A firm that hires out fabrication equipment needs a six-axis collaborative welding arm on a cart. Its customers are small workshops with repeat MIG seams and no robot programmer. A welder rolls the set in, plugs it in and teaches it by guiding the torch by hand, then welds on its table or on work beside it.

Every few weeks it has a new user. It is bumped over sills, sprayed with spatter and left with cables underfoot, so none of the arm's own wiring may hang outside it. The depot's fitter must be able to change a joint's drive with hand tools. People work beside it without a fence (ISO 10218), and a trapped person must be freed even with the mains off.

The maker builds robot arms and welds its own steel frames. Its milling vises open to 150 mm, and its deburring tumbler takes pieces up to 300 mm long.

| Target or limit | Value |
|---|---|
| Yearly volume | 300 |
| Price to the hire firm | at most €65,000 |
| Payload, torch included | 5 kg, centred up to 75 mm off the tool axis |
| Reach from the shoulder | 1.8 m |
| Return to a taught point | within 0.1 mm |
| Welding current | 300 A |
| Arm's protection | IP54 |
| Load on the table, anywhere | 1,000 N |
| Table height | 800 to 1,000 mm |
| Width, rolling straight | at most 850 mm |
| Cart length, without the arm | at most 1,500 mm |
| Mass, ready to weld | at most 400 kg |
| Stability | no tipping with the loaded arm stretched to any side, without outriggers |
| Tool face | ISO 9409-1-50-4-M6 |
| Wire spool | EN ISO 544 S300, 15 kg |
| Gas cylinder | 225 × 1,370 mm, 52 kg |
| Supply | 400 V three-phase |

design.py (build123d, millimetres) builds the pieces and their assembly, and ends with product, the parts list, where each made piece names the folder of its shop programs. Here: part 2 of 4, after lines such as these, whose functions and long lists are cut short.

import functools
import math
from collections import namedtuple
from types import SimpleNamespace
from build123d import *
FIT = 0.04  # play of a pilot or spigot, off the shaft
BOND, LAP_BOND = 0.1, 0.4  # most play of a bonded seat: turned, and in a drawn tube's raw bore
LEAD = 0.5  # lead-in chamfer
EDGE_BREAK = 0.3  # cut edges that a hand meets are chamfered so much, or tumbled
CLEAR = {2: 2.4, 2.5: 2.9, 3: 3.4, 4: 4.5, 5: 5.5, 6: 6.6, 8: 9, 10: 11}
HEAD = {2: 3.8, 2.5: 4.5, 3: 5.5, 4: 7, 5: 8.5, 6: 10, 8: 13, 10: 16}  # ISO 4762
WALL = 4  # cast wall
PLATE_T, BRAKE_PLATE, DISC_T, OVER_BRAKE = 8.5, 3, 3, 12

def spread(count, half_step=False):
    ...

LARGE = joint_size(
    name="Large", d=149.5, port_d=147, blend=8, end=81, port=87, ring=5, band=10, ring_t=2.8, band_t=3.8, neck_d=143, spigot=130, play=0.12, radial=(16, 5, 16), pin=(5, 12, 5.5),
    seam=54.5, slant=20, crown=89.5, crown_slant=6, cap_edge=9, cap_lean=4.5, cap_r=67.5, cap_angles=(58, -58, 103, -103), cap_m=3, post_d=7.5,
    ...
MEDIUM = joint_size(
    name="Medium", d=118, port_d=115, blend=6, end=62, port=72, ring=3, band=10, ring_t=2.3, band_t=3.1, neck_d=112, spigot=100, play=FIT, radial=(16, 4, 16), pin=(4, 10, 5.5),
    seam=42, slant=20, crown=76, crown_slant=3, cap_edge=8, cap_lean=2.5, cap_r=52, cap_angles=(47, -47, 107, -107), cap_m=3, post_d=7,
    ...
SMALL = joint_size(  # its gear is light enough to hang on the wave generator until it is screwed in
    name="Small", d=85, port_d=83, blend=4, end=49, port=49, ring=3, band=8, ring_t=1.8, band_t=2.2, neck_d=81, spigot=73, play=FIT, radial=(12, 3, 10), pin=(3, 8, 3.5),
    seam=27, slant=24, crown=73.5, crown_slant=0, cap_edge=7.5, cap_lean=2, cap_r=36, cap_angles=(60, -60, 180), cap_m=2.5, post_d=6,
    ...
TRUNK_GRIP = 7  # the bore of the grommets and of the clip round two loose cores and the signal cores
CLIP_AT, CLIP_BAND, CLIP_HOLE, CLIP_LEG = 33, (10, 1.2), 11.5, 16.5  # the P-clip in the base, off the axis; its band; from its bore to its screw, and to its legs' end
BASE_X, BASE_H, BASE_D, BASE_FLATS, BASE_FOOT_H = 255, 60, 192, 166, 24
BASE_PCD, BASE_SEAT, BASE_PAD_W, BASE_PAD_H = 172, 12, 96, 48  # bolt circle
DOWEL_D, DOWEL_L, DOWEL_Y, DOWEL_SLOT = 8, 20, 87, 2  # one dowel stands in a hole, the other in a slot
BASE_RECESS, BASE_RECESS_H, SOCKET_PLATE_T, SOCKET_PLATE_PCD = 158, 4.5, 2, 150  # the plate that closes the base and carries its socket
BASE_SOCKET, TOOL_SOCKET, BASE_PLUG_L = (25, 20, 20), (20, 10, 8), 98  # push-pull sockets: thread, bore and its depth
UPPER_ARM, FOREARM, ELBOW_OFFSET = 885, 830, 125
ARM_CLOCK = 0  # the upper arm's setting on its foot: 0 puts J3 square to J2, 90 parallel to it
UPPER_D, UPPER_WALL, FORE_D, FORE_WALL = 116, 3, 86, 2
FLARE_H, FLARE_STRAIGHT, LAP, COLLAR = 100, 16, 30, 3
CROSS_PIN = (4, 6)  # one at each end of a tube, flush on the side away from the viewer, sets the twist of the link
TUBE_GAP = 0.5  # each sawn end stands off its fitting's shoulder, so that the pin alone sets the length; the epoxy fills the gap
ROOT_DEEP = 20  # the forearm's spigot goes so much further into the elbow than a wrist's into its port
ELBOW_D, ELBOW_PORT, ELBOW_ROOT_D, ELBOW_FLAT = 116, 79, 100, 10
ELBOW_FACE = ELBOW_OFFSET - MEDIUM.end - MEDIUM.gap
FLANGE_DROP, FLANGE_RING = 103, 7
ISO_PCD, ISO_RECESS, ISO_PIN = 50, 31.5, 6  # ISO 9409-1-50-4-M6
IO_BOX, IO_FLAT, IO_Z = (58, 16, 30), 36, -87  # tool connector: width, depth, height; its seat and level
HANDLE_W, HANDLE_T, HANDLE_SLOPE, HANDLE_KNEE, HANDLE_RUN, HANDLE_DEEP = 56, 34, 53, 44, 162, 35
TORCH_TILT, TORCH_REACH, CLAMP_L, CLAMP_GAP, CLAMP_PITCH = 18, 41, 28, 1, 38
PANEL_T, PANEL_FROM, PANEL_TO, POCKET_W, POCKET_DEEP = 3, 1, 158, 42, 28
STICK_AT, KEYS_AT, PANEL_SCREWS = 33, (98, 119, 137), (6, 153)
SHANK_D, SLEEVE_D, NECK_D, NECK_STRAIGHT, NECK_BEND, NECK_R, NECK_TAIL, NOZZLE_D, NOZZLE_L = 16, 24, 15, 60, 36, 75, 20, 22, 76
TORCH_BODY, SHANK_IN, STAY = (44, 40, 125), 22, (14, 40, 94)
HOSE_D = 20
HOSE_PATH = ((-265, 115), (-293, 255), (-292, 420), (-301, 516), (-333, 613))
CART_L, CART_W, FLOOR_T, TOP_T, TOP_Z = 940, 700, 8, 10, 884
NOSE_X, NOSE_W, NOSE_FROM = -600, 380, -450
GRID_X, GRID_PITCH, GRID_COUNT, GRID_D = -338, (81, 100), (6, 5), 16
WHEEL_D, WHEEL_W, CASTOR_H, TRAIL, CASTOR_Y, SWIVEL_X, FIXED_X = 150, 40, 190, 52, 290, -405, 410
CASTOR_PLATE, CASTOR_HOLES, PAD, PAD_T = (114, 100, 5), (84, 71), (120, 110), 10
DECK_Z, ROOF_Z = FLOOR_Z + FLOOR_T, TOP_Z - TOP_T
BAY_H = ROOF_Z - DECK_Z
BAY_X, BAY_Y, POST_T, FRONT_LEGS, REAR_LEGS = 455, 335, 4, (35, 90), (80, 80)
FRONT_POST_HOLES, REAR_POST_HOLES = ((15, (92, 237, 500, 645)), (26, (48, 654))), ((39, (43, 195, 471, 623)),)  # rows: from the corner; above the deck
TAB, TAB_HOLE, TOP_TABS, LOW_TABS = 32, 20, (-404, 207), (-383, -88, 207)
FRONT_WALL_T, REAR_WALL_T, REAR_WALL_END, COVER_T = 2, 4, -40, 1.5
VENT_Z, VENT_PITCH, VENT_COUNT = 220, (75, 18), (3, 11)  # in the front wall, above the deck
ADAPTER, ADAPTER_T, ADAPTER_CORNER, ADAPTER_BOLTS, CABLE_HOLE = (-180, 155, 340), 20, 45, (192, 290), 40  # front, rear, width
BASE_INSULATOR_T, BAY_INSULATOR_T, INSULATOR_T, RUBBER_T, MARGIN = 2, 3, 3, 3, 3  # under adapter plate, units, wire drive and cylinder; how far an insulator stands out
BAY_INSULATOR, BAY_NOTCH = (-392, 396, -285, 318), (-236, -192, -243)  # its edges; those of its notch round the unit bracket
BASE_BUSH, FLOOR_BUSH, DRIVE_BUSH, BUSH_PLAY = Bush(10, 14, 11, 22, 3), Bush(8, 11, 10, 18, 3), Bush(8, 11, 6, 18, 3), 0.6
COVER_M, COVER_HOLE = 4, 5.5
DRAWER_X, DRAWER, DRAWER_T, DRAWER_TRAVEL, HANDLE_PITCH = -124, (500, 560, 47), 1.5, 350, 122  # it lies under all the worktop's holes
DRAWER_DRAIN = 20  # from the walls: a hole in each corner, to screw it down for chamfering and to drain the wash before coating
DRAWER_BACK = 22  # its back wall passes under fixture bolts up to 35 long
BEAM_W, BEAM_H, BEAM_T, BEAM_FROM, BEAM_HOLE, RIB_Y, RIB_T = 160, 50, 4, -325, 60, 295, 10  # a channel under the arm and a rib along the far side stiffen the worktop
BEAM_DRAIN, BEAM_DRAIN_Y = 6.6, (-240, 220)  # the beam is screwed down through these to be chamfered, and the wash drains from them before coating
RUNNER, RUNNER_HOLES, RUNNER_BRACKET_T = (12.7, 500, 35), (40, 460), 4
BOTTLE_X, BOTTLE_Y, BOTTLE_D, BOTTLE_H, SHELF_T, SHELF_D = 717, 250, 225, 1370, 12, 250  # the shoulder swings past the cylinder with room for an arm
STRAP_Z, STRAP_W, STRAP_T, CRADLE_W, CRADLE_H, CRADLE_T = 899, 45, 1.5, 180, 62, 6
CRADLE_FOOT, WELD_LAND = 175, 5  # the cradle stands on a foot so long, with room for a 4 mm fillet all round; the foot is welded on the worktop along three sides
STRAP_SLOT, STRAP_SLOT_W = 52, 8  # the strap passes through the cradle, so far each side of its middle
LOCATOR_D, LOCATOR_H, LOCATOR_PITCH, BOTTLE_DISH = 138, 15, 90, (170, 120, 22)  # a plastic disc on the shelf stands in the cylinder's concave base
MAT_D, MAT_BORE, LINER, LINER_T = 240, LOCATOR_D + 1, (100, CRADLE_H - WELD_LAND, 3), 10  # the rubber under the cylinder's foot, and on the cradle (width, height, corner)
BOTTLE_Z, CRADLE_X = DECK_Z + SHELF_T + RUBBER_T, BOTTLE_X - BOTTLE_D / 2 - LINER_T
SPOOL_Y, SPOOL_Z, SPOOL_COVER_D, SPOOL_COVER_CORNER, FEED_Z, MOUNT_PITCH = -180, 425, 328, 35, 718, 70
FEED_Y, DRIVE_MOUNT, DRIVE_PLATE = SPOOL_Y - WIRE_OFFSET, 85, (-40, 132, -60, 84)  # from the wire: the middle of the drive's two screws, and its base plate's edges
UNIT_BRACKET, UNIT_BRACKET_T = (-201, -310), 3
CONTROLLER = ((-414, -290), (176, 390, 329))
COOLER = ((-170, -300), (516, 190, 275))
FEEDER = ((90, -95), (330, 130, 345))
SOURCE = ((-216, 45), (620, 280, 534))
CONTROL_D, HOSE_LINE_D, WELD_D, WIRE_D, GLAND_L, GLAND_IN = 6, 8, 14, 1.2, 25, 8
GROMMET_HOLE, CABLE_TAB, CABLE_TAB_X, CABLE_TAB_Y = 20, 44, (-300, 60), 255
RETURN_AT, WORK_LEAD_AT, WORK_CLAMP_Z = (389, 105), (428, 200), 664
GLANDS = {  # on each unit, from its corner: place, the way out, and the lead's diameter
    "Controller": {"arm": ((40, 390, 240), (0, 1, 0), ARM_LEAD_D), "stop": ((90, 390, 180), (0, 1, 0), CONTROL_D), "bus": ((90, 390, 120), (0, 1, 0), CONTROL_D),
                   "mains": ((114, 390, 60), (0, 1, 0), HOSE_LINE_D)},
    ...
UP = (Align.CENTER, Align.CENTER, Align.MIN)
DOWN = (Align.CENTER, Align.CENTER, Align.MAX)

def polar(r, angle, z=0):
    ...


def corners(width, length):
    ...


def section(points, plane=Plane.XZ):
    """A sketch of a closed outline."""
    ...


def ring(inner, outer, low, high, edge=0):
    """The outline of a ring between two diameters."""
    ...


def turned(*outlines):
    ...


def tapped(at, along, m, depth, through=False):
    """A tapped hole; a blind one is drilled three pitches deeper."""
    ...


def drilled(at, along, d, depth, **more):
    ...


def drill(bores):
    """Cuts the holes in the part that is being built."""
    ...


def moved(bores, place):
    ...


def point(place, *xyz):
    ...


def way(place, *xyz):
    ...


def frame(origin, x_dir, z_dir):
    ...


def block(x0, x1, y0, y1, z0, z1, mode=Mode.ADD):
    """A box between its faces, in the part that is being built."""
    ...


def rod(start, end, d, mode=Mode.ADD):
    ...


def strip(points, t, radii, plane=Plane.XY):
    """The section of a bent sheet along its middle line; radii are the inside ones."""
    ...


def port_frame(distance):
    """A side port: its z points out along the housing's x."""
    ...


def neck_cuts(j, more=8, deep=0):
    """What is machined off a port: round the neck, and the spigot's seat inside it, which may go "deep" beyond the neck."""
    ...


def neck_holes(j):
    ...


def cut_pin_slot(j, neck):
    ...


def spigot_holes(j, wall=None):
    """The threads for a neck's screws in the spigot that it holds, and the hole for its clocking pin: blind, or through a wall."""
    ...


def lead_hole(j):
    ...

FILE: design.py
def make_lead_grommet(j):
    return turned(ring(j.lead, lead_hole(j).d + 0.3, 0, PLATE_T))


SIZES = {j.name: j for j in (LARGE, MEDIUM, SMALL)}


# ================================================================ base, tubes, elbow and tool flange
BASE_ANGLES = spread(4, True)
BASE_SCREWS = [(8, (BASE_FLATS / 2, 0, 22)), (4, (-BASE_FLATS / 2, 0, 14)), (4, (-BASE_FLATS / 2, 0, 38))]  # blanking screws


def base_body(stock=0):
    """The casting, drafted up from its foot: skirt, neck and the two pads."""
    draft, top, r = math.tan(math.radians(1.5)), BASE_H + LARGE.neck + stock, BASE_D / 2
    waist = LARGE.port_d / 2 + 0.6
    with BuildPart() as base:
        revolve(section([(0, -stock), (r + stock * draft, -stock), (r - BASE_FOOT_H * draft, BASE_FOOT_H), (waist + 4, BASE_PAD_H - 8), (waist, BASE_PAD_H, "arc", 11), (waist - (top - BASE_PAD_H) * draft, top), (0, top)]), Axis.Z)
        with BuildSketch(Plane.XY.offset(-stock)):
            RectangleRounded(BASE_FLATS + 10, BASE_PAD_W + 2 * stock * draft, 3)
        extrude(amount=BASE_PAD_H + stock, taper=1.5)
        for side in (-1, 1):  # the pads' faces
            add(Solid.make_box(40, 300, 200, Plane((BASE_FLATS / 2 + 1.6 * stock, -150, -20), (1, 0, draft * bool(stock)), (-draft * bool(stock), 0, 1))).rotate(Axis.Z, 90 - 90 * side), mode=Mode.SUBTRACT)
    return base.part


def base_room():
    """The cored inside."""
    mouth, top = LARGE.spigot / 2 - 3, BASE_H + LARGE.neck + 10
    return turned([(0, -10), (mouth + 9, -10), (mouth + 8, BASE_FOOT_H), (mouth, BASE_H - 4), (mouth - 1, top), (0, top)])


def base_holes():
    return ([drilled(polar(BASE_PCD / 2, a), (0, 0, 1), CLEAR[10], BASE_SEAT + 1) for a in BASE_ANGLES]
            + [drilled((0, -DOWEL_Y, 0), (0, 0, 1), DOWEL_D + 0.02, DOWEL_L / 2 + 3, ream=True)])


def base_plate_holes():
    return [tapped(polar(SOCKET_PLATE_PCD / 2, a + 22.5, BASE_RECESS_H), (0, 0, 1), 3, 7) for a in spread(4)]


def base_side_holes():
    return [tapped(at, (-math.copysign(1, at[0]), 0, 0), m, 7.2 if m < 8 else 18, m == 8) for m, at in BASE_SCREWS] + moved(neck_holes(LARGE), Pos(0, 0, BASE_H))


def make_base():
    with BuildPart() as base:
        add(base_body())
        add(base_room(), mode=Mode.SUBTRACT)
        add(Pos(0, 0, BASE_H) * turned(*neck_cuts(LARGE)), mode=Mode.SUBTRACT)
        with BuildSketch(Plane.XY.offset(BASE_SEAT)):  # bolt pockets
            with PolarLocations(BASE_PCD / 2 + 10, 4, 45):
                SlotCenterToCenter(20, HEAD[10] + 3)
        extrude(amount=BASE_H, mode=Mode.SUBTRACT)
        with BuildSketch():
            with Locations((0, DOWEL_Y)):
                SlotCenterToCenter(DOWEL_SLOT, DOWEL_D + 0.02, rotation=90)
        extrude(amount=DOWEL_L / 2 + 1, mode=Mode.SUBTRACT)
        Cylinder(BASE_RECESS / 2, BASE_RECESS_H, align=UP, mode=Mode.SUBTRACT)
        cut_pin_slot(LARGE, Pos(0, 0, BASE_H))
        drill(base_holes() + base_plate_holes() + base_side_holes())
    return base.part


def socket_plate_outline():
    with BuildSketch() as outline:
        Circle((BASE_RECESS - 0.5) / 2)
        Circle(BASE_SOCKET[0] / 2 + 0.2, mode=Mode.SUBTRACT)
        with Locations(*[(b.at.X, b.at.Y) for b in base_plate_holes()]):
            Circle(CLEAR[3] / 2, mode=Mode.SUBTRACT)
    return outline.sketch


def socket_plate_holes():
    return through([(-CLIP_AT - CLIP_HOLE, 0)], 4, SOCKET_PLATE_T)


def make_socket_plate():
    return plate(socket_plate_outline(), SOCKET_PLATE_T, socket_plate_holes())


def make_harness_clip():
    """Nylon P-clip, drawn shut: the harness runs along y, the screw lies toward +x."""
    (width, t), r = CLIP_BAND, TRUNK_GRIP / 2
    with BuildPart() as clip:
        with BuildSketch(Plane.XZ):
            Rectangle(CLIP_LEG, 2 * t, align=(Align.MIN, Align.MIN))
            with Locations((0, r + t)):
                Circle(r + t)
                Circle(r, mode=Mode.SUBTRACT)
        extrude(amount=width / 2, both=True)
        with Locations((CLIP_HOLE, 0, 2 * t)):
            Hole(2.2, 2 * t)
    return clip.part


def plug_nose(size):
    """With its key and the ring of its latches, which a pull on the plug's sleeve draws in."""
    _, bore, deep = size
    with BuildPart() as nose:
        revolve(section([(0, deep - 2), (bore / 2, deep - 2, LEAD), (bore / 2, 2.5), (bore / 2 + 0.4, 1), (bore / 2, 1), (bore / 2, -2), (0, -2)]), Axis.Z)
        block(0, bore / 2 + 1, -1, 1, -2, 0.5)
    return nose.part


def make_socket(size, length):
    """A push-pull panel socket: its flange lies under z = 0, its body goes up through the panel."""
    r = size[0] / 2
    with BuildPart() as socket:
        revolve(section([(0, -2), (r + 2, -2), (r + 2, 0), (r, 0), (r, length, LEAD), (0, length)]), Axis.Z)
        add(plug_nose(size), mode=Mode.SUBTRACT)
    return socket.part


def make_plug(size, length, d, outlet):
    """An angled push-pull plug, in its socket's frame; its lead leaves toward -x."""
    with BuildPart() as plug:
        add(plug_nose(size))
        revolve(section([(0, -2), (d / 2, -2), (d / 2, -length - d / 2, 1), (0, -length - d / 2)]), Axis.Z)
        rod((0, 0, -length), (-outlet, 0, -length), 0.7 * d)
    return plug.part


SPIGOT_WALL = {"Large": 7, "Medium": 7, "Small": 5.5}


def arm_foot_outline():
    j, lap = LARGE, (UPPER_D - 2 * UPPER_WALL - LAP_BOND) / 2
    bore, start, top = j.spigot / 2 - SPIGOT_WALL[j.name], j.gap + FLARE_STRAIGHT, j.gap + FLARE_H
    step, run = (j.port_d - UPPER_D) / 4, (top - 4 - start) / 2
    bend = (step ** 2 + run ** 2) / (2 * step)
    return [(bore, 1, LEAD), ((j.spigot - j.play) / 2, 1, LEAD), ((j.spigot - j.play) / 2, j.gap), (j.port_d / 2, j.gap, EDGE_BREAK), (j.port_d / 2, start),
            (j.port_d / 2 - step, start + run, "arc", -bend), (UPPER_D / 2, top - 4, "arc", bend), (UPPER_D / 2, top, EDGE_BREAK), (lap, top), (lap, top + LAP, LEAD),
            (lap - 3, top + LAP), (lap - 3, top - 8), (bore, start + run + 8)]


def lap_hole(d, wall, z, angle):
    """For the cross pin, which is pressed into the lap."""
    return drilled(polar(d / 2 - wall, angle, z + LAP / 2), polar(-1, angle), CROSS_PIN[0] - 0.01, 5, ream=True)


UPPER_PINS, FORE_PIN = (-90, 180), 90  # the cross pins' angles on the upper arm's foot and end, and on the forearm's ends


def arm_foot_holes():
    return spigot_holes(LARGE, SPIGOT_WALL["Large"] + 0.5) + [lap_hole(UPPER_D, UPPER_WALL, LARGE.gap + FLARE_H, UPPER_PINS[0])]


def make_arm_foot():
    with BuildPart() as foot:
        revolve(section(arm_foot_outline()), Axis.Z)
        drill(arm_foot_holes())
    return foot.part


def tube_end_outline(j, d, wall, deep=0):
    bore, lap, top = j.spigot / 2 - SPIGOT_WALL[j.name], (d - 2 * wall - LAP_BOND) / 2, j.gap + COLLAR
    return [(bore, 1 - deep, LEAD), ((j.spigot - j.play) / 2, 1 - deep, LEAD), ((j.spigot - j.play) / 2, j.gap), (d / 2, j.gap, EDGE_BREAK), (d / 2, top, EDGE_BREAK), (lap, top), (lap, top + LAP, LEAD),
            (lap - 2.5, top + LAP), (lap - 2.5, top + 4), (bore, j.gap)]


def tube_end_holes(j, d, wall, angle):
    return spigot_holes(j, SPIGOT_WALL[j.name] + 0.5) + [lap_hole(d, wall, j.gap + COLLAR, angle)]


def make_tube_end(j, d, wall, angle, deep=0):
    with BuildPart() as end:
        revolve(section(tube_end_outline(j, d, wall, deep)), Axis.Z)
        drill(tube_end_holes(j, d, wall, angle))
    return end.part


UPPER_TUBE_L = UPPER_ARM - LARGE.port - LARGE.gap - FLARE_H - MEDIUM.port - MEDIUM.gap - COLLAR - 2 * TUBE_GAP
FORE_TUBE_L = FOREARM - ELBOW_PORT - SMALL.port - 2 * (SMALL.gap + COLLAR + TUBE_GAP)


UPPER_TUBE = (UPPER_D, UPPER_WALL, UPPER_TUBE_L, (UPPER_PINS[0], UPPER_PINS[0] + ARM_CLOCK))
FORE_TUBE = (FORE_D, FORE_WALL, FORE_TUBE_L, (FORE_PIN, FORE_PIN))


def tube_holes(d, wall, length, angles):
    """Both are reamed in one jig, which centres the sawn length between them."""
    inset = LAP / 2 - TUBE_GAP
    return [drilled(polar(d / 2, a, z), polar(-1, a), CROSS_PIN[0] + 0.02, wall + 1.5, ream=True) for a, z in zip(angles, (inset, length - inset))]


def make_tube(d, wall, length, angles):
    with BuildPart() as tube:
        revolve(section(ring(d - 2 * wall, d, 0, length, EDGE_BREAK)), Axis.Z)
        drill(tube_holes(d, wall, length, angles))
    return tube.part


ELBOW_SEAT = frame((0, 0, -ELBOW_FACE), (1, 0, 0), (0, 0, -1))


@functools.cache
def elbow_skin():
    """A domed barrel with a tapered port for the forearm, longer than the piece at both ends."""
    r, far = ELBOW_D / 2, ELBOW_FACE + 40
    with BuildPart() as skin:
        revolve(section([(0, -far), (-r, -far), (-r, ELBOW_FLAT), (-ELBOW_FLAT, r, "arc", r - ELBOW_FLAT), (0, r)]), Axis.Z)
        revolve(section([(0, 20), (ELBOW_ROOT_D / 2, 20), (FORE_D / 2, ELBOW_PORT), (FORE_D / 2, ELBOW_PORT + 40), (0, ELBOW_PORT + 40)], Plane.ZX), Axis.X)
        fillet([e for e in skin.faces().filter_by(GeomType.CONE).edges() if e.geom_type != GeomType.LINE and (e @ 0.5).X < r + 1], 5)
    return skin.part


def elbow_room():
    """The port's wall is thick all along the forearm's seat."""
    r, mouth, port, seat = ELBOW_D / 2 - WALL, MEDIUM.spigot / 2 - 3, SMALL.spigot / 2 - 3, ELBOW_PORT - ROOT_DEEP
    with BuildPart() as room:
        revolve(section([(0, -ELBOW_FACE - 50), (-mouth, -ELBOW_FACE - 50), (-mouth, 4 - ELBOW_FACE), (-r, 12 - ELBOW_FACE), (-r, ELBOW_FLAT), (-ELBOW_FLAT, r, "arc", r - ELBOW_FLAT), (0, r)]), Axis.Z)
        revolve(section([(0, 22), (ELBOW_ROOT_D / 2 - WALL - 0.5, 22), (FORE_D / 2, seat - 19), (port, seat - 4), (port, ELBOW_PORT + 50), (0, ELBOW_PORT + 50)], Plane.ZX), Axis.X)
    return room.part


def elbow_holes():
    return moved(neck_holes(MEDIUM), ELBOW_SEAT) + moved(neck_holes(SMALL), port_frame(ELBOW_PORT))


def make_elbow():
    with BuildPart() as elbow:
        add(elbow_skin())
        add(elbow_room(), mode=Mode.SUBTRACT)
        add(ELBOW_SEAT * turned(*neck_cuts(MEDIUM, 35)), mode=Mode.SUBTRACT)
        add(port_frame(ELBOW_PORT) * turned(*neck_cuts(SMALL, 35, ROOT_DEEP)), mode=Mode.SUBTRACT)
        cut_pin_slot(MEDIUM, ELBOW_SEAT)
        cut_pin_slot(SMALL, port_frame(ELBOW_PORT))
        drill(elbow_holes())
    return elbow.part


FLANGE_FACE = SMALL.end + SMALL.gap - FLANGE_DROP
TOOL_WEB = (FLANGE_FACE + 6, FLANGE_FACE + 15)  # it carries the socket for the handle's lead
IO_LEVEL, IO_SCREWS = IO_Z + SMALL.end + SMALL.gap, 36


def tool_flange_outline():
    j, hole, (floor, back) = SMALL, TOOL_SOCKET[0] / 2 + 0.1, TOOL_WEB
    return [(ISO_RECESS / 2, FLANGE_FACE, LEAD), (j.r, FLANGE_FACE, LEAD), (j.r, -FLANGE_RING), (j.neck_d / 2, -FLANGE_RING), (j.neck_d / 2, j.neck), (j.spigot / 2, j.neck, LEAD),
            (j.spigot / 2, 1), (30, 1), (30, back), (hole, back), (hole, floor), (ISO_RECESS / 2, floor)]


def tool_face_holes():
    """ISO 9409-1-50-4-M6."""
    return [tapped(polar(ISO_PCD / 2, a, FLANGE_FACE), (0, 0, 1), 6, 9.5) for a in spread(4, True)] + [drilled((ISO_PCD / 2, 0, FLANGE_FACE), (0, 0, 1), ISO_PIN + 0.02, 9, ream=True)]


def tool_side_holes():
    return ([tapped((side * IO_SCREWS / 2, -IO_FLAT, IO_LEVEL), (0, 1, 0), 3, 7) for side in (-1, 1)]
            + [drilled((0, -IO_FLAT, IO_LEVEL + 6), (0, 1, 0), 8, 7)] + neck_holes(SMALL))


def make_tool_flange():
    with BuildPart() as flange:
        revolve(section(tool_flange_outline()), Axis.Z)
        block(-SMALL.r, SMALL.r, -IO_FLAT, -SMALL.d, FLANGE_FACE, IO_LEVEL + IO_BOX[2] / 2, Mode.SUBTRACT)  # seat of the tool connector
        cut_pin_slot(SMALL, Location())
        drill(tool_face_holes() + tool_side_holes())
    return flange.part


def make_tool_connector():
    width, depth, height = IO_BOX
    with BuildPart() as box:
        block(-width / 2, width / 2, -IO_FLAT, -IO_FLAT - depth, IO_LEVEL - height / 2, IO_LEVEL + height / 2)
        fillet(box.edges().filter_by(Axis.Z).group_by(Axis.Y)[0], 4)
        block(-15, 15, -IO_FLAT - 3, -IO_FLAT - depth + 1, IO_LEVEL - height / 2 - 7, IO_LEVEL)  # the socket's shroud
        spots = [(side * IO_SCREWS / 2, -IO_FLAT - depth, IO_LEVEL) for side in (-1, 1)]
        drill([drilled(p, (0, 1, 0), d, deep, flat=True) for p in spots for d, deep in ((CLEAR[3], depth), (HEAD[3] + 0.5, depth - 11))])
    return box.part


# ================================================================ teaching handle and torch
SLOPE = Pos(-HANDLE_KNEE, 0, 0) * Rot(0, -HANDLE_SLOPE, 0)  # the key panel's face: -x runs down it
TORCH = Pos(point(SLOPE, -HANDLE_RUN, 0, 0)) * Rot(0, -TORCH_TILT, 0) * Pos(-TORCH_REACH, 0, 0)  # the torch's axis is its z
HANDLE_PILOT, HANDLE_BOLT_SEAT, HANDLE_BLEND, GROOVE = 3, 23, 25, (36, 12, 24)  # groove for the plug and its lead: length, width, depth
STAY_X = (TORCH_BODY[0] + STAY[0]) / 2
STAY_SCREWS = [(STAY_X, -11), (STAY_X, 11)]
PANEL_SPOTS = [(-s, side * (HANDLE_W / 2 - 8)) for s in PANEL_SCREWS for side in (-1, 1)]
POCKET_FROM, POCKET_TO = PANEL_SCREWS[0] + 6, PANEL_SCREWS[1] - 6


def handle_outline():
    """The bracket from the side."""
    flat = lambda p: (p.X, p.Z)
    under, low = point(SLOPE, 0, 0, -HANDLE_DEEP), point(TORCH, CLAMP_GAP / 2, 0, -HANDLE_T)
    down, out = way(SLOPE, -1, 0, 0), way(TORCH, 1, 0, 0)
    throat = under + down * ((-HANDLE_T - under.Z) / down.Z)
    heel = under + down * ((low - under).cross(out).Y / down.cross(out).Y)
    with BuildSketch() as outline:
        with BuildLine():
            Polyline((SMALL.r, -HANDLE_T), (SMALL.r, 0), (-HANDLE_KNEE, 0))
            FilletPolyline((-HANDLE_KNEE, 0), flat(point(SLOPE, -HANDLE_RUN, 0, 0)), flat(point(TORCH, CLAMP_GAP / 2, 0, 0)), radius=11)  # a cutter's radius
            Line(flat(point(TORCH, CLAMP_GAP / 2, 0, 0)), flat(low))
            FilletPolyline(flat(low), flat(heel), flat(throat), (SMALL.r, -HANDLE_T), radius=HANDLE_BLEND)
        make_face()
    return outline.sketch


def handle_holes():
    """By the face that they are drilled from."""
    bolts = [polar(ISO_PCD / 2, a, -HANDLE_T - 3) for a in spread(4, True)]
    return {
        "top": [drilled((ISO_PCD / 2, 0, 0), (0, 0, -1), ISO_PIN - 0.01, 9, ream=True)],
        "under": [drilled(p, (0, 0, 1), CLEAR[6], HANDLE_T + 3.5) for p in bolts] + [drilled(p, (0, 0, 1), HEAD[6] + 1, HANDLE_T + 3 - HANDLE_BOLT_SEAT, flat=True) for p in bolts],
        "slope": moved([tapped((x, y, 0), (0, 0, -1), 3, 7) for x, y in PANEL_SPOTS], SLOPE),
        "clamp": moved([tapped((CLAMP_GAP / 2, side * CLAMP_PITCH / 2, -HANDLE_T / 2), (1, 0, 0), 5, 11) for side in (-1, 1)], TORCH),
        "stay": moved([drilled((x, y, -HANDLE_T), (0, 0, 1), d, deep, flat=d > 6) for x, y in STAY_SCREWS for d, deep in ((CLEAR[5], HANDLE_T + 0.5), (HEAD[5] + 1, 6))], TORCH),
        "side": moved([tapped((x, -HANDLE_W / 2, -8), (0, 1, 0), 4, 6) for x in (10, 28)], TORCH)}


def make_torch_bracket():
    with BuildPart() as bracket:
        extrude(Plane.XZ * handle_outline(), HANDLE_W / 2, both=True)
        with BuildSketch():  # the head follows the flange
            Circle(SMALL.r)
            Rectangle(4 * HANDLE_RUN, SMALL.d, align=(Align.MAX, Align.CENTER))
        extrude(amount=-2 * HANDLE_RUN, mode=Mode.INTERSECT)
        Cylinder((ISO_RECESS - FIT) / 2, HANDLE_PILOT, align=UP)
        chamfer(bracket.edges().group_by(Axis.Z)[-1], LEAD)
        with BuildSketch(Plane.XY.offset(HANDLE_PILOT)):
            with Locations((-GROOVE[0] / 2, 0)):
                SlotCenterToCenter(*GROOVE[:2])
        extrude(amount=-GROOVE[2] - HANDLE_PILOT, mode=Mode.SUBTRACT)
        with BuildSketch(Plane(SLOPE)):  # room for the keys
            with Locations((-(POCKET_FROM + POCKET_TO) / 2, 0)):
                RectangleRounded(POCKET_TO - POCKET_FROM, POCKET_W, 7)
        extrude(amount=-POCKET_DEEP, mode=Mode.SUBTRACT)
        rod(point(TORCH, 0, 0, 1), point(TORCH, 0, 0, -HANDLE_T - 1), SLEEVE_D, Mode.SUBTRACT)
        drill([b for group in handle_holes().values() for b in group])
    return bracket.part


def clamp_holes():
    return [drilled((-CLAMP_L, side * CLAMP_PITCH / 2, -HANDLE_T / 2), (1, 0, 0), d, deep, flat=d > 6) for side in (-1, 1) for d, deep in ((CLEAR[5], CLAMP_L), (HEAD[5] + 1, 6))]


def clamp_outline():
    with BuildSketch() as outline:
        with Locations((-CLAMP_GAP / 2, 0)):
            Rectangle(CLAMP_L - CLAMP_GAP / 2, HANDLE_W, align=(Align.MAX, Align.CENTER))
        fillet(outline.vertices().group_by(Axis.X)[0], 10)  # the screws' counterbores break into these corners
    return outline.sketch


def make_clamp_cap():
    with BuildPart() as cap:
        extrude(clamp_outline(), -HANDLE_T)
        Hole(SLEEVE_D / 2, HANDLE_T)
        drill(clamp_holes())
    return cap.part


def sleeve_outline():
    return [((SHANK_D - 0.04) / 2, -HANDLE_T), (SLEEVE_D / 2, -HANDLE_T, LEAD), (SLEEVE_D / 2, 0), (18, 0), (18, 2), ((SHANK_D - 0.04) / 2, 2, LEAD)]


def make_insulating_sleeve():
    return turned(sleeve_outline())


def stay_holes():
    return [tapped((x, y, 0), (0, 0, 1), 5, 10) for x, y in STAY_SCREWS]


def make_torch_stay():
    """Keeps the torch's body from turning in the clamp."""
    with BuildPart() as stay:
        block(STAY_X - STAY[0] / 2, STAY_X + STAY[0] / 2, -STAY[1] / 2, STAY[1] / 2, 0, STAY[2])
        drill(stay_holes())
    return stay.part


def make_key_panel():
    with BuildPart() as panel:
        with BuildSketch():
            with Locations((-(PANEL_FROM + PANEL_TO) / 2, 0)):
                RectangleRounded(PANEL_TO - PANEL_FROM, HANDLE_W, 2)
            for spots, d in (([(-STICK_AT, 0)], 22.4), ([(-s, 0) for s in KEYS_AT], 12.3), (PANEL_SPOTS, CLEAR[3])):
                with Locations(*spots):
                    Circle(d / 2, mode=Mode.SUBTRACT)
        extrude(amount=PANEL_T)
    return panel.part


def make_joystick_base():
    with BuildPart() as base:
        with BuildSketch():
            RectangleRounded(38, 38, 5)
        extrude(amount=7)
        Cylinder(11, 18, align=DOWN)
        Cylinder(2.5, 45, align=UP)
    return base.part


def make_joystick_knob():
    return turned([(0, 45), (2.5, 45), (2.5, 7), (15, 7), (15, 11), (10.5, 13), (13, 15), (13, 17), (8, 19), (10, 21), (4.5, 25), (4.5, 29), (12.5, 37), (12.5, 40), (8, 57, 1.5), (0, 57)])


def make_key():
    return turned([(0, -16), (6, -16), (6, 0), (7, 0), (7, 1.5), (4.5, 1.5), (4.5, 3, 0.5), (0, 3)])


def make_panel_nut(thread, flats):
    with BuildPart() as nut:
        with BuildSketch():
            RegularPolygon(flats / 2, 6, major_radius=False, rotation=30)
            Circle(thread / 2, mode=Mode.SUBTRACT)
        extrude(amount=-3)
    return nut.part


NECK_END = Pos(NECK_R, 0, -HANDLE_T - NECK_STRAIGHT) * Rot(0, -NECK_BEND, 0) * Pos(-NECK_R, 0, -NECK_TAIL)


def make_torch_body():
    length, width, height = TORCH_BODY
    with BuildPart() as body:
        block(-length / 2, length / 2, -width / 2, width / 2, 2, height - 13)
        fillet(body.edges().filter_by(Axis.Z), 3)
        Cylinder(SHANK_D / 2, SHANK_IN, align=UP, mode=Mode.SUBTRACT)  # the neck's socket
        with Locations(Plane((0, -width / 2, height / 2 - 5.5), (1, 0, 0), (0, -1, 0))):
            with GridLocations(length - 10, height - 33, 2, 2):
                Hole(4, 3)
                Cylinder(2.5, 2.5, align=DOWN)  # the shell's screws
                Cylinder(1.5, 5, align=DOWN)
    return body.part

def make_torch_neck():
    with BuildPart() as neck:
        with BuildLine(Plane.XZ) as path:
            first = Line((0, -HANDLE_T), (0, -HANDLE_T - NECK_STRAIGHT))
            bend = JernArc(first @ 1, first % 1, NECK_R, NECK_BEND)
            PolarLine(bend @ 1, NECK_TAIL - 8, NECK_BEND - 90)
        with BuildSketch(Plane.XY.offset(-HANDLE_T)):
            Circle(NECK_D / 2)
        sweep(path=path.line)
        rod((0, 0, SHANK_IN), (0, 0, -HANDLE_T), SHANK_D)
        add(NECK_END * turned([(0, 0), (NOZZLE_D / 2 + 1, 0), (NOZZLE_D / 2 + 1, 5), (NECK_D / 2 - 0.5, 12), (0, 12)]))
    return neck.part


def make_gas_nozzle():
    """With the contact tip in it; the ways for wire, gas and coolant inside the torch aren't drawn."""
    r = NOZZLE_D / 2
    band = [(r, -12), (r - 0.6, -13), (r - 0.6, -18), (r, -19)]  # rolled in over its insulator
    return NECK_END * turned([(0, 0), (r, 0), *band, (r, 10 - NOZZLE_L), (r - 1.5, -NOZZLE_L), (8, -NOZZLE_L), (8, -30), (3, -30), (3, 2 - NOZZLE_L, 1), (0, 2 - NOZZLE_L)])


def make_torch_hose():
    length, width, height = TORCH_BODY
    path = [point(TORCH.inverse(), x, 0, z) for x, z in HOSE_PATH]
    with BuildPart() as hose:
        with BuildLine() as line:
            Spline((0, 0, height), *path, tangents=((0, 0, 1), (path[-1] - path[-2]).normalized() + Vector(-0.12, 0, 0)))
        with BuildSketch(Plane.XY.offset(height)):
            Circle(HOSE_D / 2)
        sweep(path=line.line)
    return hose.part


def make_torch_end_cap():
    length, width, height = TORCH_BODY
    with BuildPart() as cap:
        block(-length / 2, length / 2, -width / 2, width / 2, height - 13, height)
        fillet(cap.edges().filter_by(Axis.Z) + cap.edges().group_by(Axis.Z)[-1], 3)
    return cap.part


# ================================================================ cart
def unit_spots(unit, inset=40):
    """Where a unit is screwed to the floor, from its corner."""
    length, width, _ = unit[1]
    return [(length / 2 + x, width / 2 + y) for x, y in corners(length - 2 * inset, width - 2 * inset)[1:3]]


UNITS = (CONTROLLER, COOLER, FEEDER, SOURCE)
FLOOR_SCREWS = [(u[0][0] + x, u[0][1] + y) for u in UNITS for x, y in unit_spots(u)]
BRACKET_SCREWS = [(-18, 16), (-18, 46)]
CASTORS = [(x, side * CASTOR_Y) for x in (SWIVEL_X, FIXED_X) for side in (-1, 1)]


def plate(sketch, t, bores=()):
    with BuildPart() as piece:
        extrude(sketch, t)
        if bores:
            drill(bores)
    return piece.part


def through(spots, m, t):
    return [tapped((x, y, t), (0, 0, -1), m, t + 0.5, True) for x, y in spots]


def floor_outline():
    with BuildSketch() as outline:
        RectangleRounded(CART_L, CART_W, 10)
        with Locations(*FLOOR_SCREWS):
            Circle((FLOOR_BUSH.shank + BUSH_PLAY) / 2, mode=Mode.SUBTRACT)
    return outline.sketch


def bush_holes(spots, bush, t):
    return [drilled((x, y, t), (0, 0, -1), bush.shank + BUSH_PLAY, t + 0.2, flat=True) for x, y in spots]


def bay_insulator_outline():
    (left, right, near, far), (notch_left, notch_right, notch_end) = BAY_INSULATOR, BAY_NOTCH
    with BuildSketch() as outline:
        Polygon((left, near), (notch_left, near), (notch_left, notch_end), (notch_right, notch_end), (notch_right, near), (right, near), (right, far), (left, far), align=None)
        fillet(outline.vertices(), 6)
    return outline.sketch


BAY_INSULATOR_HOLES = bush_holes(FLOOR_SCREWS, FLOOR_BUSH, BAY_INSULATOR_T)


def make_bay_insulator():
    """The earthed cases of the four units stand on it."""
    return plate(bay_insulator_outline(), BAY_INSULATOR_T, BAY_INSULATOR_HOLES)


FLOOR_HOLES = through([(UNIT_BRACKET[0] + x, UNIT_BRACKET[1] + y) for x, y in BRACKET_SCREWS], 6, FLOOR_T)
WORKTOP_HOLES = through([RETURN_AT, WORK_LEAD_AT], 8, TOP_T)
PAD_HOLES = through(corners(*CASTOR_HOLES), 8, PAD_T)
TAB_HOLES = through([(0, TAB_HOLE)], COVER_M, POST_T)
RUNNER_DROP = 22  # the runners' middle, below the worktop


def make_floor_plate():
    return plate(floor_outline(), FLOOR_T, FLOOR_HOLES)


def worktop_outline():
    edge = Vector(NOSE_FROM - NOSE_X, (CART_W - NOSE_W) / 2)
    middle = Vector(NOSE_X, NOSE_W / 2) + edge / 2 + Vector(edge.Y, -edge.X).normalized() * 34
    with BuildSketch() as outline:
        half = [(NOSE_X, NOSE_W / 2), (NOSE_FROM, CART_W / 2), (CART_L / 2, CART_W / 2)]
        Polygon(*[(x, -y) for x, y in half], *half[::-1], align=None)
        fillet(outline.vertices(), 10)
        with Locations((NOSE_X + 50, 0)):  # hand slots
            RectangleRounded(50, 240, 12, mode=Mode.SUBTRACT)
        with Locations(*[Location((middle.X, side * middle.Y), side * math.degrees(math.atan2(edge.Y, edge.X))) for side in (-1, 1)]):
            SlotOverall(160, 32, mode=Mode.SUBTRACT)
        with Locations((GRID_X, 0)):
            with GridLocations(*GRID_PITCH, *GRID_COUNT, align=(Align.MIN, Align.CENTER)):
                Circle(GRID_D / 2, mode=Mode.SUBTRACT)
        with Locations((BASE_X, 0)):
            Circle(CABLE_HOLE / 2 + MARGIN, mode=Mode.SUBTRACT)
            with Locations(*corners(*ADAPTER_BOLTS)):
                Circle((BASE_BUSH.shank + BUSH_PLAY) / 2, mode=Mode.SUBTRACT)
    return outline.sketch


def make_worktop():
    return plate(worktop_outline(), TOP_T, WORKTOP_HOLES)


def adapter_rim(margin=0):
    front, rear, width = ADAPTER
    with BuildSketch() as rim:
        with Locations(((front + rear) / 2, 0)):
            Rectangle(rear - front, width)
        chamfer(rim.vertices().group_by(Axis.X)[0], ADAPTER_CORNER)
        fillet(rim.vertices(), 15)
        if margin:
            offset(amount=margin)
    return rim.sketch


BASE_INSULATOR_HOLES = bush_holes(corners(*ADAPTER_BOLTS), BASE_BUSH, BASE_INSULATOR_T)


def make_base_insulator():
    """It also floors the adapter plate's windows, so that spatter can't bridge it."""
    with BuildPart() as insulator:
        extrude(adapter_rim(MARGIN), BASE_INSULATOR_T)
        Hole(CABLE_HOLE / 2 - MARGIN, BASE_INSULATOR_T)
        drill(BASE_INSULATOR_HOLES)
    return insulator.part


def adapter_outline():
    with BuildSketch() as outline:
        add(adapter_rim())
        for x, y, length, breadth in ((-135, 0, 50, 70), (-115, 85, 56, 56), (118, 0, 36, 130), (-32, 128, 44, 40), (32, 128, 44, 40)):  # windows
            with Locations(*{(x, y), (x, -y)}):
                RectangleRounded(length, breadth, 10, mode=Mode.SUBTRACT)
        Circle(CABLE_HOLE / 2, mode=Mode.SUBTRACT)  # for the arm's plug
    return outline.sketch


def adapter_holes():
    """Its own bolts come up through the worktop, out of the spatter's way."""
    return (through(corners(*ADAPTER_BOLTS) + [tuple(polar(BASE_PCD / 2, a))[:2] for a in BASE_ANGLES], 10, ADAPTER_T)
            + [drilled((0, side * DOWEL_Y, ADAPTER_T), (0, 0, -1), DOWEL_D - 0.01, DOWEL_L / 2 + 3, ream=True) for side in (-1, 1)])


def make_adapter_plate():
    return plate(adapter_outline(), ADAPTER_T, adapter_holes())


def rectangle(width, length, radius=0, holes=(), d=0):
    """A plate's outline that stands on the x axis, with round holes."""
    with BuildSketch() as outline:
        with Locations((0, length / 2)):
            RectangleRounded(width, length, radius) if radius else Rectangle(width, length)
        if holes:
            with Locations(*holes):
                Circle(d / 2, mode=Mode.SUBTRACT)
    return outline.sketch


def pad_outline():
    return Pos(0, -PAD[1] / 2) * rectangle(*PAD, 6)


def make_castor_pad():
    return plate(pad_outline(), PAD_T, PAD_HOLES)


def make_cover_tab():
    return plate(rectangle(TAB, TAB), POST_T, TAB_HOLES)


def cable_tab_outline():
    return rectangle(CABLE_TAB, CABLE_TAB, 0, [(0, CABLE_TAB / 2)], GROMMET_HOLE)


def make_cable_tab():
    """Carries the arm's harness behind the drawer."""
    return plate(cable_tab_outline(), POST_T)


def beam_holes():
    """For the arm's plug, two drains, and for the key on its way to the drawer runner's screws."""
    return ([drilled((0, y, 0), (0, 0, 1), d, BEAM_T + 0.5, flat=True) for y, d in ((0, BEAM_HOLE), *((y, BEAM_DRAIN) for y in BEAM_DRAIN_Y))]
            + [drilled((side * BEAM_W / 2, RUNNER_Y - BAY_Y + y, BEAM_H - RUNNER_DROP), (-side, 0, 0), 14, BEAM_T + 0.5, flat=True) for side in (-1, 1) for y in RUNNER_HOLES])


def make_worktop_beam():
    """Welded under the worktop, it makes a closed box."""
    x, half = (BEAM_W - BEAM_T) / 2, BEAM_T / 2
    with BuildPart() as beam:
        extrude(strip([(-x, BEAM_H), (-x, half), (x, half), (x, BEAM_H)], BEAM_T, BEAM_T, Plane.XZ.offset(-BEAM_FROM)), BEAM_FROM - RIB_Y)
        drill(beam_holes())
    return beam.part


def rib_outline():
    return rectangle(2 * (BAY_X - POST_T), BEAM_H)


def make_worktop_rib():
    return plate(rib_outline(), RIB_T)


def post_holes(holes):
    return [tapped((x, 0, z), (0, 1, 0), COVER_M, POST_T + 0.5, True) for x, row in holes for z in row]


def make_post(legs, holes):
    half = POST_T / 2
    return plate(strip([(legs[0], half), (half, half), (half, legs[1])], POST_T, POST_T), BAY_H, post_holes(holes))


FRONT_WALL_W, REAR_WALL_W = 2 * (BAY_Y - FRONT_LEGS[1]), BAY_Y - REAR_LEGS[1] + REAR_WALL_END
REAR_WALL_Y = REAR_WALL_END - REAR_WALL_W / 2
MOUNT_SPOTS = {which: [(middle + y, z) for y, z in corners(MOUNT_PITCH, MOUNT_PITCH)[::3]] for which, middle in (("holder", 0), ("drive", DRIVE_MOUNT))}
REAR_SCREWS = [(y + dy, z + dz) for which, y, z in (("holder", SPOOL_Y, SPOOL_Z), ("drive", FEED_Y, FEED_Z)) for dy, dz in MOUNT_SPOTS[which]]


def front_wall_outline():
    with BuildSketch() as outline:
        add(rectangle(FRONT_WALL_W, BAY_H))
        with Locations((0, VENT_Z)):
            with GridLocations(*VENT_PITCH, *VENT_COUNT):
                SlotOverall(60, 8, mode=Mode.SUBTRACT)  # vents
    return outline.sketch


def make_front_wall():
    return plate(front_wall_outline(), FRONT_WALL_T)


def rear_wall_outline():
    spots = [(y - REAR_WALL_Y, z - DECK_Z) for y, z in REAR_SCREWS]
    with BuildSketch() as outline:
        add(rectangle(REAR_WALL_W, BAY_H, 0, spots[:2], CLEAR[8]))
        with Locations(*spots[2:]):
            Circle((DRIVE_BUSH.shank + BUSH_PLAY) / 2, mode=Mode.SUBTRACT)
    return outline.sketch


def make_rear_wall():
    return plate(rear_wall_outline(), REAR_WALL_T)


def insulator_outline():
    """The wire drive is live."""
    near, far, low, high = DRIVE_PLATE
    with BuildSketch() as outline:
        with Locations(((near + far) / 2, (low + high) / 2)):
            RectangleRounded(far - near + 2 * MARGIN, high - low + 2 * MARGIN, MARGIN)
        with Locations(*MOUNT_SPOTS["drive"]):
            Circle((DRIVE_BUSH.shank + BUSH_PLAY) / 2, mode=Mode.SUBTRACT)
    return outline.sketch


def make_insulating_plate():
    return plate(insulator_outline(), INSULATOR_T)


def make_insulating_bush(bush):
    bore, shank, collar = bush.m / 2 + 0.2, bush.shank / 2, bush.collar / 2
    return turned([(bore, bush.t), (collar, bush.t), (collar, 0), (shank, 0), (shank, -bush.length, LEAD), (bore, -bush.length)])


def cover_spots(side):
    """The screws of a side cover, as x and height above the deck; the far front post stands the other way up."""
    front = [(x - BAY_X, z if side < 0 else BAY_H - z) for x, row in FRONT_POST_HOLES for z in row]
    return (front + [(BAY_X - x, z) for x, row in REAR_POST_HOLES for z in row]
            + [(x, TAB_HOLE) for x in LOW_TABS] + [(x, BAY_H - TAB_HOLE) for x in TOP_TABS])


def cover_outline():
    with BuildSketch() as outline:
        with Locations((0, BAY_H / 2)):
            RectangleRounded(2 * BAY_X - 8, BAY_H - 12, 4)
        with Locations(*cover_spots(1)):
            Circle(COVER_HOLE / 2, mode=Mode.SUBTRACT)
        with Locations((-125, 480)):
            RectangleRounded(120, 46, 6, mode=Mode.SUBTRACT)  # hand hole
    return outline.sketch


def make_side_cover():
    return plate(cover_outline(), COVER_T)


SHELF_ROOT, SHELF_NECK = 412, (BOTTLE_Y - 115, BAY_Y - REAR_LEGS[1] - 12)
LOCATOR_SCREWS = [(0, side * LOCATOR_PITCH / 2) for side in (-1, 1)]
LOCATOR_HOLES = through(LOCATOR_SCREWS, 6, LOCATOR_H)


def shelf_outline():
    with BuildSketch() as outline:
        Circle(SHELF_D / 2)
        with Locations((SHELF_ROOT - BOTTLE_X, SHELF_NECK[0] - BOTTLE_Y)):
            Rectangle(BOTTLE_X - SHELF_ROOT, SHELF_NECK[1] - SHELF_NECK[0], align=(Align.MIN, Align.MIN))
        fillet(outline.vertices().filter_by(lambda v: v.X < 0 and abs(v.Y) > 1), 8)
        with Locations(*LOCATOR_SCREWS):
            Circle(CLEAR[6] / 2, mode=Mode.SUBTRACT)
    return outline.sketch


def make_cylinder_shelf():
    return plate(shelf_outline(), SHELF_T)


def locator_outline():
    with BuildSketch() as outline:
        Circle(LOCATOR_D / 2)
    return outline.sketch


def make_cylinder_locator():
    return plate(locator_outline(), LOCATOR_H, LOCATOR_HOLES)


def mat_outline():
    with BuildSketch() as outline:
        Circle(MAT_D / 2)
        Circle(MAT_BORE / 2, mode=Mode.SUBTRACT)
    return outline.sketch


def make_cylinder_mat():
    return plate(mat_outline(), RUBBER_T)


def liner_outline():
    return rectangle(*LINER)


def make_cradle_liner():
    return plate(liner_outline(), LINER_T)


def cradle_foot_outline():
    return rectangle(CRADLE_W + 2 * WELD_LAND, CRADLE_FOOT, 3)


def make_cradle_foot():
    return plate(cradle_foot_outline(), CRADLE_T)


def cradle_outline():
    """With two slots for the strap."""
    with BuildSketch() as outline:
        add(rectangle(CRADLE_W, CRADLE_H))
        with Locations(*[(side * (STRAP_SLOT + STRAP_SLOT_W / 2), STRAP_Z + STRAP_W / 2 - TOP_Z - CRADLE_T) for side in (-1, 1)]):
            RectangleRounded(STRAP_SLOT_W, STRAP_W + 3, 1.5, mode=Mode.SUBTRACT)
    return outline.sketch


def make_cylinder_cradle():
    return plate(cradle_outline(), CRADLE_T)


def strap_run():
    """The strap's straight length on the far side, from the slot to the cylinder."""
    slot, r = Vector(CRADLE_X - CRADLE_T - BOTTLE_X, STRAP_SLOT), BOTTLE_D / 2
    return slot, polar(r, math.degrees(math.atan2(slot.Y, slot.X) - math.acos(r / slot.length)))


def make_cylinder_strap():
    """Webbing, drawn tight round the cylinder and behind the cradle's web."""
    slot, touch = strap_run()
    with BuildSketch() as inside:
        Circle(BOTTLE_D / 2)
        Polygon((slot.X, slot.Y), (slot.X, -slot.Y), (touch.X, -touch.Y), (touch.X, touch.Y), align=None)
    with BuildPart() as strap:
        with BuildSketch() as band:
            offset(inside.sketch, STRAP_T)
            add(inside.sketch, mode=Mode.SUBTRACT)
        extrude(band.sketch, STRAP_W)
    return strap.part


def make_strap_buckle():
    """Sewn to the strap on the far side; its cam is drawn shut."""
    slot, touch = strap_run()
    with BuildPart() as buckle:
        with Locations(frame(slot + (touch - slot) * 0.55, touch - slot, (0, 0, 1))):
            block(-19, 14, 0, STRAP_T + 8, -4, STRAP_W + 4)
            block(-19, 14, 0, STRAP_T, 0, STRAP_W, Mode.SUBTRACT)
            block(-2, 28, STRAP_T + 8, STRAP_T + 12, 6, STRAP_W - 6)  # thumb lever
    return buckle.part


DRAWER_LEVEL = ROOF_Z - DRAWER[2] - 3
RUNNER_LEVEL = ROOF_Z - RUNNER_DROP - DRAWER_LEVEL
RUNNER_Y = 6  # behind the drawer's front
DRAWER_NOTCH = 2 * DRAWER_T + 1


def drawer_drains():
    return [(x, DRAWER[1] / 2 + y) for x, y in corners(DRAWER[0] - 2 * DRAWER_DRAIN, DRAWER[1] - 2 * DRAWER_DRAIN)]


def drawer_holes():
    return ([drilled((side * DRAWER[0] / 2, RUNNER_Y + y, RUNNER_LEVEL), (-side, 0, 0), CLEAR[4], DRAWER_T + 0.5) for side in (-1, 1) for y in RUNNER_HOLES]
            + [drilled((side * HANDLE_PITCH / 2, 0, RUNNER_LEVEL), (0, 1, 0), CLEAR[4], DRAWER_T + 0.5) for side in (-1, 1)]
            + [drilled((x, y, 0), (0, 0, 1), CLEAR[4], DRAWER_T + 0.5) for x, y in drawer_drains()])


def make_drawer():
    """A shallow tray; each corner is notched back past its two bends."""
    (width, length, height), half, notch = DRAWER, DRAWER_T / 2, DRAWER_NOTCH
    with BuildPart() as tray:
        extrude(strip([(half - width / 2, height), (half - width / 2, half), (width / 2 - half, half), (width / 2 - half, height)], DRAWER_T, DRAWER_T, Plane.XZ.offset(-notch)), -(length - 2 * notch))
        extrude(strip([(half, height), (half, half), (length - half, half), (length - half, DRAWER_BACK)], DRAWER_T, DRAWER_T, Plane.YZ), width / 2 - notch, both=True)
        drill(drawer_holes())
    return tray.part


def runner_bracket_outline():
    return rectangle(RUNNER[1], RUNNER_DROP + RUNNER[2] / 2 + 2, 0, [(side * (RUNNER_HOLES[1] - RUNNER_HOLES[0]) / 2, RUNNER_DROP) for side in (-1, 1)], CLEAR[4])


def make_runner_bracket():
    return plate(runner_bracket_outline(), RUNNER_BRACKET_T)


def make_runner_channel():
    thick, length, height = RUNNER
    with BuildPart() as channel:
        block(0, thick - 2, 0, length, -height / 2, height / 2)
        block(4, thick, 0, length - 4, 1.5 - height / 2, height / 2 - 1.5, Mode.SUBTRACT)
        block(4, 6.8, length - DRAWER_TRAVEL - 16, length - DRAWER_TRAVEL - 10, -5, 5)  # stop
        drill([drilled((0, y, 0), (1, 0, 0), 4, 4, flat=True) for y in RUNNER_HOLES])
    return channel.part


def make_runner_rail():
    thick, length, height = RUNNER
    with BuildPart() as rail:
        block(7, thick, 0, length - 4, 1.55 - height / 2, height / 2 - 1.55)
        block(4.2, 7, length - 10, length - 4, -5, 5)
        drill([drilled((thick, y, 0), (-1, 0, 0), 4, thick - 7, flat=True) for y in RUNNER_HOLES])
    return rail.part


def make_drawer_handle():
    with BuildPart() as handle:
        for side in (-1, 1):
            with BuildSketch(Plane.YZ.offset(side * HANDLE_PITCH / 2)):
                Polygon((0, -7), (0, 7), (-22, 20), (-30, 20), (-30, 12), (-14, -7), align=None)
            extrude(amount=7, both=True)
        rod((-HANDLE_PITCH / 2 - 9, -26, 16), (HANDLE_PITCH / 2 + 9, -26, 16), 10)
        drill([drilled((side * HANDLE_PITCH / 2, 0, 0), (0, -1, 0), 4, 9, flat=True) for side in (-1, 1)])
    return handle.part


BRACKET_FOOT, BRACKET_W, BRACKET_H, BRACKET_WING, BRACKET_LOW = 30, 62, 64, 58, 12


def unit_bracket_holes():
    return [drilled((x, y, UNIT_BRACKET_T), (0, 0, -1), CLEAR[6], UNIT_BRACKET_T + 0.5) for x, y in BRACKET_SCREWS]


def make_unit_bracket():
    """A corner guard for the cooler: foot, upright and a wing along the open side."""
    t, half = UNIT_BRACKET_T, UNIT_BRACKET_T / 2
    with BuildPart() as bracket:
        extrude(strip([(-BRACKET_FOOT, half), (half, half), (half, BRACKET_H)], t, t, Plane.XZ.offset(-3 * t)), 3 * t - BRACKET_W)
        extrude(strip([(half, BRACKET_W), (half, half), (BRACKET_WING, half)], t, t, Plane.XY.offset(BRACKET_LOW)), BRACKET_H - BRACKET_LOW)
        drill(unit_bracket_holes())
    return bracket.part


# ================================================================ castors, bought
AXLE_Z, FORK_GAP, AXLE_D = WHEEL_D / 2 - CASTOR_H, WHEEL_W + 6, 12


def castor_plate():
    with BuildSketch() as outline:
        RectangleRounded(*CASTOR_PLATE[:2], 8)
        with Locations(*corners(*CASTOR_HOLES)):
            Circle(CLEAR[8] / 2, mode=Mode.SUBTRACT)
    extrude(outline.sketch, -CASTOR_PLATE[2])


def castor_legs(outline, x):
    """Two legs with the axle bolt between them."""
    for side in (-1, 1):
        extrude(section(outline, Plane.XZ.offset(side * (FORK_GAP / 2 + 1.5))), 1.5, both=True)
        with BuildSketch(Plane((x, side * (FORK_GAP / 2 + 3), AXLE_Z), (1, 0, 0), (0, side, 0))) as head:
            RegularPolygon(9, 6, major_radius=False)
        extrude(head.sketch, 6)
    rod((x, -FORK_GAP / 2 - 12, AXLE_Z), (x, FORK_GAP / 2 + 12, AXLE_Z), AXLE_D)


def make_swivel_plate():
    with BuildPart() as top:
        castor_plate()
        revolve(section([(0, -4), (38, -4), (38, -10, 2), (7, -10), (7, -21.1), (12, -21.1), (12, -24), (0, -24)]), Axis.Z)  # ball race and king pin
    return top.part


def make_swivel_fork():
    with BuildPart() as fork:
        revolve(section([(7.05, -10.05), (39, -10.05, 2), (39, -21), (7.05, -21)]), Axis.Z)
        castor_legs([(36, -17), (-36, -17), (-TRAIL - 20, AXLE_Z + 26), (-TRAIL - 20, AXLE_Z), (-TRAIL + 14, AXLE_Z - 14, "arc", -20), (-TRAIL + 44, AXLE_Z + 16)], -TRAIL)
        for side in (-1, 1):  # cheeks of the brake
            extrude(section([(-34, -17), (-92, -17), (-112, -40), (-96, -53), (-56, -66)], Plane.XZ.offset(side * (FORK_GAP / 2 + 1))), 1, both=True)
            for x, z in ((-74, -30), (-108, -23), (-118, -43)):  # its rivets
                rod((x, side * (FORK_GAP / 2 - 1), z), (x, side * (FORK_GAP / 2 + 3.5), z), 7)
        block(-92, -34, -FORK_GAP / 2, FORK_GAP / 2, -17, -20)
        pedal = [(-93, -21), (-98, -10), (-108, -10), (-114, -24), (-150, -38), (-170, -38), (-170, -47), (-128, -47), (-124, -58), (-108, -46), (-96, -36)]
        extrude(section(pedal), FORK_GAP / 2, both=True)  # the brake's pedal stands released
    return fork.part


def make_fixed_bracket():
    with BuildPart() as bracket:
        castor_plate()
        castor_legs([(26, -2), (-26, -2), (-26, AXLE_Z + 12), (-16, AXLE_Z - 12), (16, AXLE_Z - 12, "arc", -19), (26, AXLE_Z + 12)], 0)
    return bracket.part


def make_wheel():
    half = [(AXLE_D / 2 + 0.05, FORK_GAP / 2 - 0.2), (15, FORK_GAP / 2 - 0.2), (15, WHEEL_W / 2 - 3), (WHEEL_D / 2 - 12, WHEEL_W / 2 - 3), (WHEEL_D / 2 - 10, WHEEL_W / 2), (WHEEL_D / 2, WHEEL_W / 2, 3)]
    return turned([(r, -z, *more) for r, z, *more in half] + half[::-1])


# ================================================================ units in the bay and on the rear wall, bought
def foot_holes(unit):
    return [drilled((x, y, BAY_INSULATOR_T), (0, 0, 1), 8, 14, flat=True) for x, y in unit_spots(unit)]


def unit_feet(unit, height):
    for x, _ in unit_spots(unit):
        block(x - 14, x + 14, 12, unit[1][1] - 12, BAY_INSULATOR_T, height)
    drill(foot_holes(unit))


def gland_seats(unit):
    """M16 x 1.5 for leads and hoses, M25 x 1.5 for the welding cables, M32 x 1.5 for the hose pack."""
    return [drilled(at, -Vector(out), 16 if d <= 10 else 25 if d <= WELD_D else 32, GLAND_IN + 3, flat=True) for at, out, d in GLANDS[unit].values()]


def studs(spots, d, height, y=0):
    """Screw heads, lamps and knobs on a face toward the open side."""
    for x, z in spots:
        rod((x, y, z), (x, y - height, z), d)


def controller_outline(plane):
    length, _, height = CONTROLLER[1]
    with BuildSketch(plane) as outline:
        with Locations((length / 2, (height + 22) / 2)):
            Rectangle(length, height - 22)
        fillet(outline.vertices().group_by(Axis.Y)[-1], 18)
        fillet(outline.vertices().group_by(Axis.Y)[0], 6)
    return outline.sketch


def make_controller_case():
    length, width, height = CONTROLLER[1]
    with BuildPart() as case:
        extrude(controller_outline(Plane.XZ.offset(-10)), 10 - width)
        unit_feet(CONTROLLER, 22)
        with BuildSketch(Plane.XY.offset(height)):
            with Locations((62, 70)):
                SlotOverall(50, 34)
        extrude(amount=-8, mode=Mode.SUBTRACT)  # grip
        for z in range(160, 311, 10):  # louvres
            extrude(section([(0, z), (-4, z), (0, z + 7)], Plane.XZ.offset(-30)), 60 - width)
        for z in (169, 294, 312):  # screw heads
            rod((length - 1, 24, z), (length + 3, 24, z), 8)
        rod((1, 16, 98), (-3, 16, 98), 6)
        for x in (38, length - 38):
            rod((x, 16, height - 1), (x, 16, height + 1.5), 6)
        drill(gland_seats("Controller"))
    return case.part


def make_controller_front():
    length = CONTROLLER[1][0]
    with BuildPart() as front:
        extrude(controller_outline(Plane.XZ), -10)
        block(14, length - 14, 0, -6, 28, 140)  # fan grille
        with BuildSketch(Plane.XZ.offset(6)):  # two ribs part its slots, and the outer ones slant
            with Locations(*[(length / 2, z) for z in range(34, 122, 5)]):
                Rectangle(72, 2.5)
                for side in (-1, 1):
                    with Locations(Location((side * 55, 3), side * 10)):
                        Rectangle(30, 2.5)
        extrude(amount=-4, mode=Mode.SUBTRACT)
        studs([(22, 40), (length - 22, 40), (50, 132), (length - 50, 132)], 16, 9)
    return front.part


def make_controller_fittings():
    """The socket for the teach pendant and its stop button, the three brake release buttons between their lamps, and the latch on top."""
    height = CONTROLLER[1][2]
    with BuildPart() as fittings:
        with BuildSketch(Plane.XZ):
            with Locations((42, 166)):
                RegularPolygon(17, 6)
        extrude(amount=5)
        studs([(42, 166)], 22, 12)
        for k in range(9):
            studs([(42, 196 + 14.5 * k)], *((12, 5) if k % 3 == 1 else (6, 3)))
        block(76, 116, 150, 200, height, height + 10)
    return fittings.part


def cooler_body(x0, x1):
    """A length of the cooler's case, with its chamfered edges."""
    _, width, height = COOLER[1]
    extrude(section([(0, 8, 14), (width, 8, 14), (width, height, 30), (0, height, 30)], Plane.YZ.offset(x0)), x1 - x0)


COOLER_SPLIT = 260
COOLER_FACE = [(0, 0), (0, 152), (42, COOLER[1][2])]


def slab(face, x_shift, plane=Plane.XZ):
    """The strip between a unit's front outline and the same outline set back."""
    return section([*face, *[(x + x_shift, z) for x, z in face[::-1]]], plane)


def make_cooler_case():
    length, width, height = COOLER[1]
    with BuildPart() as case:
        cooler_body(0, COOLER_SPLIT)
        extrude(slab([(x - 60, z) for x, z in COOLER_FACE], 94), -width, mode=Mode.SUBTRACT)
        block(24, COOLER_SPLIT, 20, width - 20, BAY_INSULATOR_T, 8)
        drill(foot_holes(COOLER))
        with Locations(*[(x, 0, z) for x in (130, 211) for z in (50, 68, 198, 216)]):
            Box(62, 8, 8, mode=Mode.SUBTRACT)  # louvres
        drill(gland_seats("Cooler"))
    return case.part


def make_cooler_cover():
    with BuildPart() as cover:
        cooler_body(COOLER_SPLIT, COOLER[1][0])
        block(COOLER_SPLIT, COOLER[1][0] - 20, 20, COOLER[1][1] - 20, BAY_INSULATOR_T, 8)
        drill(foot_holes(COOLER))
    return cover.part


def make_cooler_bezel():
    with BuildPart() as bezel:
        cooler_body(0, COOLER_SPLIT)
        extrude(slab(COOLER_FACE, 34), -COOLER[1][1], mode=Mode.INTERSECT)
        x, z = COOLER_FACE[-1]
        extrude(section([(x + 2, z), (x - 6, z), (x - 21, z - 19), (x - 4, z - 24)], Plane.XZ.offset(-36)), 72 - COOLER[1][1])  # brow over the panel
    return bezel.part


def make_cooler_fittings():
    """Screw heads, and the wire stay on the side."""
    height = COOLER[1][2]
    with BuildPart() as fittings:
        studs([(71, 232), (248, 232), (46, 40), (248, 40), (86, 198), (76, 75)], 11, 4)
        for a, b in (((86, 198), (40, 152)), ((53, 163), (108, 104)), ((76, 75), (123, 117))):
            rod((a[0], -2, a[1]), (b[0], -2, b[1]), 3)
        for x in (84, 248, 280, 493):
            add(Pos(x, 40, height) * turned([(0, 0), (5, 0), (5, 5), (3, 6), (3, 9), (5, 10), (5, 15, 1), (0, 15)]))
    return fittings.part
